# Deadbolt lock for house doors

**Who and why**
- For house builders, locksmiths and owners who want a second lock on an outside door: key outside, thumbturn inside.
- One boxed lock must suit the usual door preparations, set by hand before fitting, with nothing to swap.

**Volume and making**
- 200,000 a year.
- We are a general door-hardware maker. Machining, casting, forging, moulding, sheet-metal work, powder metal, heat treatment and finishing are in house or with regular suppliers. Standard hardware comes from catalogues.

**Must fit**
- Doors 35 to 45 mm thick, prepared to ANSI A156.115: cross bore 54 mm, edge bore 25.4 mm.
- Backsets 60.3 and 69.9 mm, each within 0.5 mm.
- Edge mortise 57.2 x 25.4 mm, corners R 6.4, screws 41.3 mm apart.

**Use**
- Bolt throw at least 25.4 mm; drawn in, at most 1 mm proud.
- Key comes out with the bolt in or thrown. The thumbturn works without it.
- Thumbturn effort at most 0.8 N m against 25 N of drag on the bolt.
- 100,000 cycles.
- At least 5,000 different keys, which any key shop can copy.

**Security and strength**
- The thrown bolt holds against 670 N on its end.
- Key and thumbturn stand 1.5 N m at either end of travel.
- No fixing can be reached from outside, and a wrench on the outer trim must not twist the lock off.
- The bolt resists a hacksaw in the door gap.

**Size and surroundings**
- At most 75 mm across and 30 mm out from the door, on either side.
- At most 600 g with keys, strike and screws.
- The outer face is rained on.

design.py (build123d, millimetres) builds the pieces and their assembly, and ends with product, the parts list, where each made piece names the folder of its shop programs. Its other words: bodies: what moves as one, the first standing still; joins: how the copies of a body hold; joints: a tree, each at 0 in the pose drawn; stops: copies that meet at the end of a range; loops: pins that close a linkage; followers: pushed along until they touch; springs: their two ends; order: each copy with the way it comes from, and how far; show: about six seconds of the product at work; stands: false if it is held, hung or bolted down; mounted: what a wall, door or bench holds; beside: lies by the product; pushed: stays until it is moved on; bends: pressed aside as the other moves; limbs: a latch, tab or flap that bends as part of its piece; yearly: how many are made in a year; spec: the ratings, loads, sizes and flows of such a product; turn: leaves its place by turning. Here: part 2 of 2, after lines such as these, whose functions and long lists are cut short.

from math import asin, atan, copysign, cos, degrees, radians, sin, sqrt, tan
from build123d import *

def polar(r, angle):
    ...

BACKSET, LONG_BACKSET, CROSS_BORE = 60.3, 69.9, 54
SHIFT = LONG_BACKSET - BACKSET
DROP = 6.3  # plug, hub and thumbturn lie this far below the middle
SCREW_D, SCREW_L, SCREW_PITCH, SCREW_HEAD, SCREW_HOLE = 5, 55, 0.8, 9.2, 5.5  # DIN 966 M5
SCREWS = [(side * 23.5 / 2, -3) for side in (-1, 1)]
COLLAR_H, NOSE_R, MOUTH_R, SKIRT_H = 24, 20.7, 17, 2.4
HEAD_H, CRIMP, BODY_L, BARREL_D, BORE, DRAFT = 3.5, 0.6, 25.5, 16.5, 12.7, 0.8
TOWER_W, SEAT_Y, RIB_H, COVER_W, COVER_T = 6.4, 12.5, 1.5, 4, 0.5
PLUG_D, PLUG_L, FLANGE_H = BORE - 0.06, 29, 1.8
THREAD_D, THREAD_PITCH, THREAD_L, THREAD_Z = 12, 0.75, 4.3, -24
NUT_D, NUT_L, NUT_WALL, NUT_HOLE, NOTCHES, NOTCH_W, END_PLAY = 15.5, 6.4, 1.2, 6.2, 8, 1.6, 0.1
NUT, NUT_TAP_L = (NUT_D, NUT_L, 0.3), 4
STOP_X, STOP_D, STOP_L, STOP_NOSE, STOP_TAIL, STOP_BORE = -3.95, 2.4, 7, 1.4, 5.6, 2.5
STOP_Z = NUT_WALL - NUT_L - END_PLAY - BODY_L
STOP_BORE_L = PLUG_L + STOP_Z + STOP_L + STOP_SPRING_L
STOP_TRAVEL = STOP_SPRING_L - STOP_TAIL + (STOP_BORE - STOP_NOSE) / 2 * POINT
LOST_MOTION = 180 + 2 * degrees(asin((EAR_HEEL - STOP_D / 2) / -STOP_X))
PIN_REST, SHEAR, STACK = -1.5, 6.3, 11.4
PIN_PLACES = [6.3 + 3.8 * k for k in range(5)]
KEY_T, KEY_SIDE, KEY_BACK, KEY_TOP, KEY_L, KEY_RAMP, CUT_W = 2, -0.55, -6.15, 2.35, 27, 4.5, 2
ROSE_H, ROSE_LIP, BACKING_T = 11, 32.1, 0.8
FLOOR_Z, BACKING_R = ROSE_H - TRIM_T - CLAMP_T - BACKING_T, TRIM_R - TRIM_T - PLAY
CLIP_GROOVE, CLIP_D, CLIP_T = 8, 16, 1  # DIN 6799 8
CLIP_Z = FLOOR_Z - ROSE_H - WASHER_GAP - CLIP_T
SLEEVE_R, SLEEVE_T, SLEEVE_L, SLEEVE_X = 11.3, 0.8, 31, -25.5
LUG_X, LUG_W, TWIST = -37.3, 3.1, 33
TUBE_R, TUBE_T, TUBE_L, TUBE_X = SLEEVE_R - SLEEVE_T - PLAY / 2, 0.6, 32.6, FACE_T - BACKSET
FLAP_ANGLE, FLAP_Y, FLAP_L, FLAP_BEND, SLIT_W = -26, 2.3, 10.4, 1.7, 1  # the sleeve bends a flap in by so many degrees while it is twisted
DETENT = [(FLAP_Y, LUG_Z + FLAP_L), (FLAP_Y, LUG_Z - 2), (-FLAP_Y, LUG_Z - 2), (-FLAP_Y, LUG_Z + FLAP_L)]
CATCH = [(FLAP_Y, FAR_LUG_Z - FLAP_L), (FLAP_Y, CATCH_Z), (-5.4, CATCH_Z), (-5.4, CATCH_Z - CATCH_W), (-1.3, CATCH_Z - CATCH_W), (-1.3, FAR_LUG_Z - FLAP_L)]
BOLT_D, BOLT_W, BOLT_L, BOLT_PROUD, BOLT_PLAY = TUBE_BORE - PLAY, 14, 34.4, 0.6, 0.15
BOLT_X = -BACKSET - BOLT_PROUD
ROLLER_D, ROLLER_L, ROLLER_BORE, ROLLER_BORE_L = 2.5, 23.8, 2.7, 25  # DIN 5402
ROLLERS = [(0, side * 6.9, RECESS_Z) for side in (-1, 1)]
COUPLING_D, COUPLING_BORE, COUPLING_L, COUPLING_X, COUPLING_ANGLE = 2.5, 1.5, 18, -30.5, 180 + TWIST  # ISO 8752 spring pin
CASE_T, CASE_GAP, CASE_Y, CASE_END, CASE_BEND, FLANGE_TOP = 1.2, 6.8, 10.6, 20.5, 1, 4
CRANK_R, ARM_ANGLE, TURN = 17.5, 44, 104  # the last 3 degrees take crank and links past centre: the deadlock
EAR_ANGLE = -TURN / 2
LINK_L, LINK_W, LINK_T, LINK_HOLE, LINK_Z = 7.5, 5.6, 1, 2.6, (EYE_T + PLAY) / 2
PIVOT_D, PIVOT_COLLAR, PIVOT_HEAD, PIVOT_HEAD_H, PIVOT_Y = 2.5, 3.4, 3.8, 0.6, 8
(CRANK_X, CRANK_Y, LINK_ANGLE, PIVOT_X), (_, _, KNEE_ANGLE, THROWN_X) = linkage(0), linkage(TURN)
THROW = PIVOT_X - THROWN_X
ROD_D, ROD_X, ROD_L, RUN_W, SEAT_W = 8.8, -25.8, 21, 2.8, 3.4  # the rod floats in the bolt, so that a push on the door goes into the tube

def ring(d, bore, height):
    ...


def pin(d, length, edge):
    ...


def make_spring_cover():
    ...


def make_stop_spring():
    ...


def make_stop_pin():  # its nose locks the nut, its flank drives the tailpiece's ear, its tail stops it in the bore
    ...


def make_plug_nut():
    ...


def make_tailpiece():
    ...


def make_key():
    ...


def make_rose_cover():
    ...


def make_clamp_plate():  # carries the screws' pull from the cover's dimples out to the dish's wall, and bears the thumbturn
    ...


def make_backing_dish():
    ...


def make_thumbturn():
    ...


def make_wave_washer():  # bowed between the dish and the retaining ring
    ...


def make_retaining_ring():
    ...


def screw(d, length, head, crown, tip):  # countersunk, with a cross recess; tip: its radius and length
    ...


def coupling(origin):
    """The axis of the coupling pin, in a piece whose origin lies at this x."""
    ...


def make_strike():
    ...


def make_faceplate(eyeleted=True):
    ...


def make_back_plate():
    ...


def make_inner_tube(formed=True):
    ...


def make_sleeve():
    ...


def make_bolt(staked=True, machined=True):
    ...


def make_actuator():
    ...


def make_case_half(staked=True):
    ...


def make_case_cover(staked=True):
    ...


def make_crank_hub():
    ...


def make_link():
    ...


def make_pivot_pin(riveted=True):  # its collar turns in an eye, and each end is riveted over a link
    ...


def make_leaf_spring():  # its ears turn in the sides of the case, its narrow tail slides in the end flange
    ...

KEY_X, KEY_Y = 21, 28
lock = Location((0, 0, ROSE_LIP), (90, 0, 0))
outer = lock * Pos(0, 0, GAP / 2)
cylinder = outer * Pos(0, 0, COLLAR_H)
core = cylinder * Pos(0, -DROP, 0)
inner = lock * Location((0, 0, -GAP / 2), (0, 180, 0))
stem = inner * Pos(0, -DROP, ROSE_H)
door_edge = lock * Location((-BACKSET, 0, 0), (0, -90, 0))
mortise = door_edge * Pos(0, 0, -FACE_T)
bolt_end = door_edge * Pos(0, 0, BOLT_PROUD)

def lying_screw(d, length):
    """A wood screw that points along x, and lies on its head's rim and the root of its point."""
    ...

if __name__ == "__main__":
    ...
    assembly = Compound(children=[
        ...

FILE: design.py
        cylinder * Location((0, SEAT_Y, -(BODY_L + HEAD_H) / 2), (-90, 0, 0)) * make_spring_cover(),  # Spring cover-1
        core * Pos(STOP_X, 0, STOP_Z + STOP_L) * make_stop_spring(),  # Stop spring-1
        core * Pos(STOP_X, 0, STOP_Z) * make_stop_pin(),  # Stop pin-1
        core * Pos(0, 0, STOP_Z - NUT_WALL) * make_plug_nut(),  # Plug nut-1
        core * Location((0, 0, -PLUG_L - END_PLAY), EAR_ANGLE) * make_tailpiece(),  # Tailpiece-1
        door_edge * make_faceplate(),  # Faceplate-1

        mortise * make_back_plate(),  # Back plate-1
        mortise * make_inner_tube(),  # Inner tube-1
        door_edge * Pos(0, 0, -BACKSET - SLEEVE_X) * make_sleeve(),  # Sleeve-1
        bolt_end * make_bolt(),  # Bolt-1
        *[bolt_end * Pos(x, y, z + 1) * pin(ROLLER_D, ROLLER_L, 0.2) for x, y, z in ROLLERS],  # Anti-saw roller
        bolt_end * coupling(BOLT_X).location * Pos(0, 0, -COUPLING_L / 2) * ring(COUPLING_D, COUPLING_BORE, COUPLING_L),  # Coupling pin-1
        lock * make_actuator(),  # Actuator-1
        lock * Pos(0, 0, -CASE_GAP / 2 - CASE_T) * make_case_half(),  # Case half-1
        lock * Pos(0, 0, CASE_GAP / 2) * make_case_cover(),  # Case cover-1
        lock * Location((0, -DROP, 0), ARM_ANGLE) * make_crank_hub(),  # Crank hub-1
        *[lock * Location((PIVOT_X, PIVOT_Y, z), LINK_ANGLE) * make_link() for z in (-LINK_Z - LINK_T, LINK_Z)],  # Link
        *[lock * Pos(place) * make_pivot_pin() for place in ((PIVOT_X, PIVOT_Y), (CRANK_X, CRANK_Y))],  # Pivot pin
        lock * make_leaf_spring(),  # Leaf spring-1
        inner * make_rose_cover(),  # Rose cover-1
        inner * Pos(0, 0, FLOOR_Z + BACKING_T) * make_clamp_plate(),  # Clamp plate-1
        inner * make_backing_dish(),  # Backing dish-1
        stem * Rot(0, 0, -90 - EAR_ANGLE) * make_thumbturn(),  # Thumbturn-1
        stem * Location((0, 0, CLIP_Z + CLIP_T), -90) * make_wave_washer(),  # Wave washer-1
        stem * Location((0, 0, CLIP_Z), -90) * make_retaining_ring(),  # Retaining ring-1
        *[inner * Pos(x, y, ROSE_H) * screw(SCREW_D, SCREW_L, SCREW_HEAD, 1.25, (2, 0.5)) for x, y in SCREWS],  # Through screw
        Location((KEY_X, KEY_Y, -KEY_SIDE), 90) * make_key(),  # Key-1
        Pos(26, 117, -KEY_SIDE) * make_key(),  # Key-2
        Location((21, 89), 90) * make_strike(),  # Strike-1
        *[place * lying_screw(5, 60) for place in (Pos(-9, 62), Location((50, 70), 180))],  # Strike screw
        *[Pos(29, y) * lying_screw(4, 20) for y in (106.5, 124.5)],  # Wood screw
    ])

STEEL, STAINLESS, BRASS, FORMING_BRASS = "steel DC01", "stainless steel 304", "brass C360", "brass C260"
RIVET_STEEL, HARD_STAINLESS, SPRING_STEEL = "cold-heading steel C10C", "stainless steel 420", "spring steel"
STRONG_STEEL = "structural steel S355"
SATIN, YELLOW_ZINC = "satin nickel", "#bdb462 zinc"
OUT, IN, EDGE, TOP = [0, -1, 0], [0, 1, 0], [-1, 0, 0], [0, 0, 1]
KEY_PINS = ["Medium key pin-1", "Long key pin-1", "Short key pin-1", "Medium key pin-2", "Long key pin-2"]
DRIVERS = ["Medium driver pin-1", "Short driver pin-1", "Long driver pin-1", "Medium driver pin-2", "Short driver pin-2"]
TUMBLERS = list(zip(range(1, 6), KEY_PINS, DRIVERS, PIN_PLACES))
BESIDE = ["Key-2", "Strike-1", "Strike screw-1", "Strike screw-2", "Wood screw-1", "Wood screw-2"]
KEY_IN = core.position.Y - KEY_Y
KEY_CLEAR = KEY_IN - KEY_L - 1
KEY_SWING = [(KEY_X + core.position.Z + KEY_SIDE) / 2, 0, (KEY_X + core.position.Z - KEY_SIDE) / 2]
TAKE_UP = (LOST_MOTION - TURN) / 2  # the key turns so far before the stop pin meets the ear


def at(place, *point):
    return list((place * Pos(*point)).position)


def made(material, finish, *names, **more):
    return {name: {"folder": name.lower().replace(" ", "_"), "material": material, "finish": finish, **more} for name in names}


def put(way, travel, *copies, **more):
    return {"put": copies, "from": way, "travel": travel, **more}


def joint(name, kind, on, moves, place, axis, **more):
    return {"name": name, "type": kind, "on": on, "moves": moves, "at": place, "axis": axis, **more}

def limb(name, angle, flap, x, y):
    """A flap of the inner tube, between these x and y; it bends inward about its root."""
    (_, root), (_, tip) = flap[:2]
    way = copysign(1, root - tip)
    root, tip = root - way * 0.1, tip - way * SLIT_W / 2
    return {"name": name, "of": "Inner tube-1", "box": list(zip(x, y, sorted((root, tip)))), "range": [0, FLAP_BEND + 0.2],
            "at": at(mortise, *polar(TUBE_R - TUBE_T / 2, angle + FLAP_ANGLE), root), "axis": [0, *polar(way, 90 - angle - FLAP_ANGLE)]}


def thread(male, d, pitch, start, end):
    return [{"male": male, "d": d, "pitch": pitch, "from": [0, 0, start], "to": [0, 0, end]}]


product = {
    "name": "Single-cylinder deadbolt",
    "yearly": 200000,
    "pieces": {
        **made(STAINLESS, SATIN, "Guard collar", "Face cap", set=True),
        **made(STAINLESS, SATIN, "Rose cover"),
        **made(STAINLESS, "stainless steel", "Inner tube", set=True),  # drawn half hard, so that its flaps spring
        **made(STEEL, SATIN, "Faceplate", set=True),
        **made(STEEL, SATIN, "Strike"),
        **made(STRONG_STEEL, YELLOW_ZINC, "Case half", "Case cover", set=True),
        **made(STRONG_STEEL, YELLOW_ZINC, "Back plate", "Clamp plate"),
        **made(STEEL, YELLOW_ZINC, "Sleeve", "Backing dish", "Tailpiece"),
        **made("zinc", "zinc", "Cylinder body", set=True),
        **made("zinc", "zinc", "Collar insert", "Actuator"),
        **made("zinc", "chrome", "Bolt", set=True),
        **made("zinc", SATIN, "Thumbturn"),
        **made(BRASS, "nickel", "Plug", threads=thread(True, THREAD_D, THREAD_PITCH, -PLUG_L, THREAD_L - PLUG_L)),
        **made(BRASS, "brass", "Plug nut", threads=thread(False, THREAD_D, THREAD_PITCH, NUT_L, NUT_L - NUT_TAP_L)),
        **made(BRASS, "brass", "Short key pin", "Medium key pin", "Long key pin"),
        **made(BRASS, "brass", "Short driver pin", "Medium driver pin", "Long driver pin"),
        **made(FORMING_BRASS, "brass", "Spring cover"),
        **made(FORMING_BRASS, "nickel", "Key"),
        **made(STAINLESS, "stainless steel", "Pin spring", "Stop spring"),
        **made(HARD_STAINLESS, "stainless steel", "Stop pin"),
        **made(SPRING_STEEL, "blackened steel", "Leaf spring", flexible=True),
        **made(SPRING_STEEL, "blackened steel", "Link"),
        **made("sintered steel", "blackened steel", "Crank hub"),
        **made(RIVET_STEEL, "zinc steel", "Pivot pin", set=True),
        "Through screw": {"bought": "DIN 966 raised countersunk screw M5x55, class 8.8, fully threaded", "material": "steel", "finish": SATIN,
                          "threads": thread(True, SCREW_D, SCREW_PITCH, -SCREW_D, -SCREW_L)},
        "Wood screw": {"bought": "WOOD 4x20", "finish": SATIN},
        "Strike screw": {"bought": "WOOD 5x60", "finish": SATIN},
        "Anti-saw roller": {"bought": "DIN 5402 hardened needle roller 2.5 x 23.8", "material": "bearing steel 100Cr6", "finish": "steel"},
        "Coupling pin": {"bought": "ISO 8752 spring pin 2.5 x 18", "material": SPRING_STEEL, "finish": "blackened steel"},
        "Wave washer": {"bought": "curved spring washer 9.4 x 15 x 0.2, free height 1.2, 5 N at 0.7", "material": SPRING_STEEL, "finish": "blackened steel"},
        "Retaining ring": {"bought": "DIN6799 8"},
    },
    "bodies": {
        "frame": ["Sleeve-1"],
        "collar": ["Guard collar-1"],
        "plug": ["Plug-1", "Plug nut-1", "Stop spring-1"],
        "stop pin": ["Stop pin-1"],
        "key": ["Key-1"],
        **{f"key pin {k}": [key_pin] for k, key_pin, _, _ in TUMBLERS},
        **{f"driver {k}": [driver] for k, _, driver, _ in TUMBLERS},
        # The tailpiece has some degrees of play in the hub and in the thumbturn
        "hub": ["Crank hub-1", "Tailpiece-1", "Thumbturn-1", "Retaining ring-1"],
        "links": ["Link-1", "Link-2", "Pivot pin-1", "Pivot pin-2"],
        "actuator": ["Actuator-1"],
        "bolt": ["Bolt-1", "Coupling pin-1"],
        **{f"roller {k}": [f"Anti-saw roller-{k}"] for k in (1, 2)},
        "front": ["Faceplate-1", "Back plate-1", "Inner tube-1"],
    },
    "joins": [["Face cap-1", "Cylinder body-1", "crimp"], ["Coupling pin-1", "Bolt-1", "press"],
              ["Cylinder body-1", "Spring cover-1", "stake"], ["Faceplate-1", "Back plate-1", "stake"], ["Case half-1", "Case cover-1", "stake"],
              ["Case half-1", "Sleeve-1", "stake"], ["Case cover-1", "Sleeve-1", "stake"],
              *[[f"Pivot pin-{k}", f"Link-{n}", "stake"] for k in (1, 2) for n in (1, 2)]],
    "joints": [
        joint("thumbturn", "hinge", "frame", "hub", at(lock, 0, -DROP, 0), OUT, range=[0, TURN], holds_by=["Leaf spring-1", "Crank hub-1"]),
        joint("link", "hinge", "hub", "links", at(lock, CRANK_X, CRANK_Y, 0), OUT),
        joint("throw", "slide", "frame", "actuator", at(lock, ROD_X, 0, 0), EDGE, range=[0, THROW + 0.1]),
        joint("backset", "turn-slide", "frame", "front", at(lock, LUG_X, 0, 0), EDGE, range={"turn": [-TWIST, 0], "slide": [0, SHIFT]},
              after={"backset.turn": -TWIST}, holds_by=["Inner tube-1", "Sleeve-1"]),
        # The coupling pin drives the bolt from a seat in the rod; twisted out of it, the bolt is kept in its place in the tube by the catch
        joint("coupling", "slide", "front", "bolt", at(lock, COUPLING_X, 0, 0), EDGE, range=[0, THROW + 0.1]),
        *[joint(f"roller {k}", "hinge", "bolt", f"roller {k}", at(bolt_end, x, y, z + ROLLER_L / 2), EDGE) for k, (x, y, z) in enumerate(ROLLERS, 1)],
        joint("collar", "hinge", "frame", "collar", at(outer, 0, 0, SKIRT_H), OUT),
        # The plug turns 146 degrees each way, and drives the hub in the last 104; this is its free swing with the bolt thrown
        joint("plug", "hinge", "frame", "plug", at(core, 0, 0, -PLUG_L / 2), OUT, range=[-TAKE_UP, TAKE_UP + TURN],
              after={"key.turn": 90, "key.slide": KEY_IN, "thumbturn": TURN}),
        joint("stop pin", "slide", "plug", "stop pin", at(core, STOP_X, 0, STOP_Z), OUT, range=[0, STOP_TRAVEL]),  # pressed in to set the nut
        joint("key", "turn-slide", "plug", "key", KEY_SWING, IN, range={"slide": [KEY_CLEAR, 0], "turn": [0, 90]},
              after={"key.slide": KEY_CLEAR}, loose=True),
        *[joint(f"{kind} {k}", "slide", on, f"{kind} {k}", at(core, 0, SHEAR, -z), TOP, range=[0, KEY_TOP - PIN_REST])
          for k, _, _, z in TUMBLERS for kind, on in (("key pin", "plug"), ("driver", "frame"))],
    ],
    "limbs": [limb("detent", 0, DETENT, (BOLT_W / 2, SLEEVE_R), (-7, -1.8)), limb("catch", 180, CATCH, (-SLEEVE_R, -4.8), (1.8, 9.2))],
    "loops": [{"between": ["links", "actuator"], "at": at(lock, PIVOT_X, PIVOT_Y, 0), "axis": OUT}],
    "followers": [*[{"joint": flap, "between": [flap, "Sleeve-1"], "toward": -1} for flap in ("detent", "catch")],
                  {"joint": "coupling", "between": ["Coupling pin-1", "Actuator-1"], "pushed": True},
                  *[{"joint": f"key pin {k}", "between": [key_pin, "Key-1"], "toward": -1} for k, key_pin, _, _ in TUMBLERS],
                  *[{"joint": f"driver {k}", "between": [driver, key_pin, "Plug-1"], "toward": -1} for k, key_pin, driver, _ in TUMBLERS]],
    "springs": [{"copy": "Stop spring-1", "from": ["stop pin", at(core, STOP_X, 0, STOP_Z + STOP_L)], "to": ["plug", at(core, STOP_X, 0, STOP_BORE_L - PLUG_L)]},
                *[{"copy": f"Pin spring-{k}", "from": [f"driver {k}", at(core, 0, PIN_REST + STACK, -z)], "to": ["frame", at(cylinder, 0, SEAT_Y, -z)]}
                  for k, _, _, z in TUMBLERS]],
    "stops": [{"joint": "thumbturn", "at": 0, "between": ["Actuator-1", "Case half-1"]}, {"joint": "thumbturn", "at": TURN, "between": ["Link-1", "Actuator-1"]},
              *[{"joint": "plug", "at": angle, "between": ["Stop pin-1", "Tailpiece-1"]} for angle in (-TAKE_UP, TAKE_UP + TURN)]],
    "bends": [["Leaf spring-1", "Crank hub-1"]],
    "order": [
        {"group": "linkage", "steps": [{"put": ["Link-1"]}, put(OUT, 10, "Pivot pin-1", "Pivot pin-2"), put(OUT, 10, "Actuator-1"),
                                       put(OUT, 10, "Crank hub-1"), put(OUT, 10, "Link-2")]},
        {"put": ["Case half-1"]}, put(OUT, 15, "Leaf spring-1"), put(OUT, 15, "@linkage"), put(OUT, 15, "Case cover-1"), put(EDGE, 35, "Sleeve-1"),
        put(EDGE, 10, "Back plate-1"), put(EDGE, 40, "Inner tube-1"),
        {"group": "bolt", "steps": [{"put": ["Bolt-1"]}, put([1, 0, 0], 30, "Anti-saw roller-1", "Anti-saw roller-2")]},
        put(EDGE, 35, "@bolt"), put([0, *polar(1, 180 - COUPLING_ANGLE)], 12, "Coupling pin-1"), put(EDGE, 10, "Faceplate-1"),
        {"group": "collar", "steps": [{"put": ["Collar insert-1"]}, put(OUT, 30, "Guard collar-1")]},
        put(OUT, 20, "@collar"),
        {"group": "cylinder", "steps": [
            {"put": ["Cylinder body-1"]}, put(OUT, 10, "Face cap-1"), put(OUT, 35, "Plug-1"), put(TOP, 30, *KEY_PINS), put(TOP, 25, *DRIVERS),
            put(TOP, 20, *[f"Pin spring-{k}" for k, *_ in TUMBLERS]), put(TOP, 10, "Spring cover-1"), put(IN, 20, "Stop spring-1"),
            put(IN, 15, "Stop pin-1"), put(IN, 10, "Tailpiece-1"), put(IN, 45, "Plug nut-1")]},
        put(OUT, 70, "@cylinder"),
        {"group": "rose", "steps": [
            {"put": ["Backing dish-1"]}, put(IN, 10, "Clamp plate-1"), put(IN, 15, "Rose cover-1"), put(IN, 25, "Thumbturn-1"),
            put(OUT, 25, "Wave washer-1"), {"put": ["Retaining ring-1"], "path": [[0, 0, 14], [0, -25, 0]]}]},
        put(IN, 30, "@rose"), put(IN, 60, "Through screw-1", "Through screw-2"),
        put(IN, 30, "Key-1", *BESIDE),
    ],
    "show": [
        {"move": {"key.slide": KEY_CLEAR}, "seconds": 0.5},
        {"move": {"key.turn": 90}, "seconds": 0.4},
        {"move": {"key.slide": KEY_IN}, "seconds": 0.7},
        {"move": {"plug": TAKE_UP}, "seconds": 0.3},
        {"move": {"plug": TAKE_UP + TURN, "thumbturn": TURN}, "seconds": 1.1},  # the key locks
        {"move": {"plug": 0}, "seconds": 0.7},  # and goes home through the lost motion
        {"move": {"thumbturn": 0}, "seconds": 1},  # the thumbturn unlocks
        {"move": {"backset.turn": -TWIST}, "seconds": 0.4},
        {"move": {"backset.slide": SHIFT}, "seconds": 0.4},
        {"move": {"backset.turn": 0}, "seconds": 0.4},
        {"move": {"thumbturn": TURN}, "seconds": 0.9},  # full throw at the long backset
    ],
    "stands": False,
    # The through screws clamp a door between these two; wood screws also hold the faceplate to it and the strike to its frame
    "mounted": ["Collar insert-1", "Backing dish-1"],
    "beside": BESIDE,
    "spec": {"work": [{"drive": "thumbturn", "by": "finger", "out": "throw", "travel": 25.4, "newtons": 25}],
             "loads": [{"on": "Bolt-1", "newtons": 670, "way": [1, 0, 0], "at": at(bolt_end, 0, 0, 0)}, {"joint": "thumbturn", "newton_metres": 1.5}],
             "mates": [["Faceplate-1", "holes 41.3"]], "grams": 500},
}
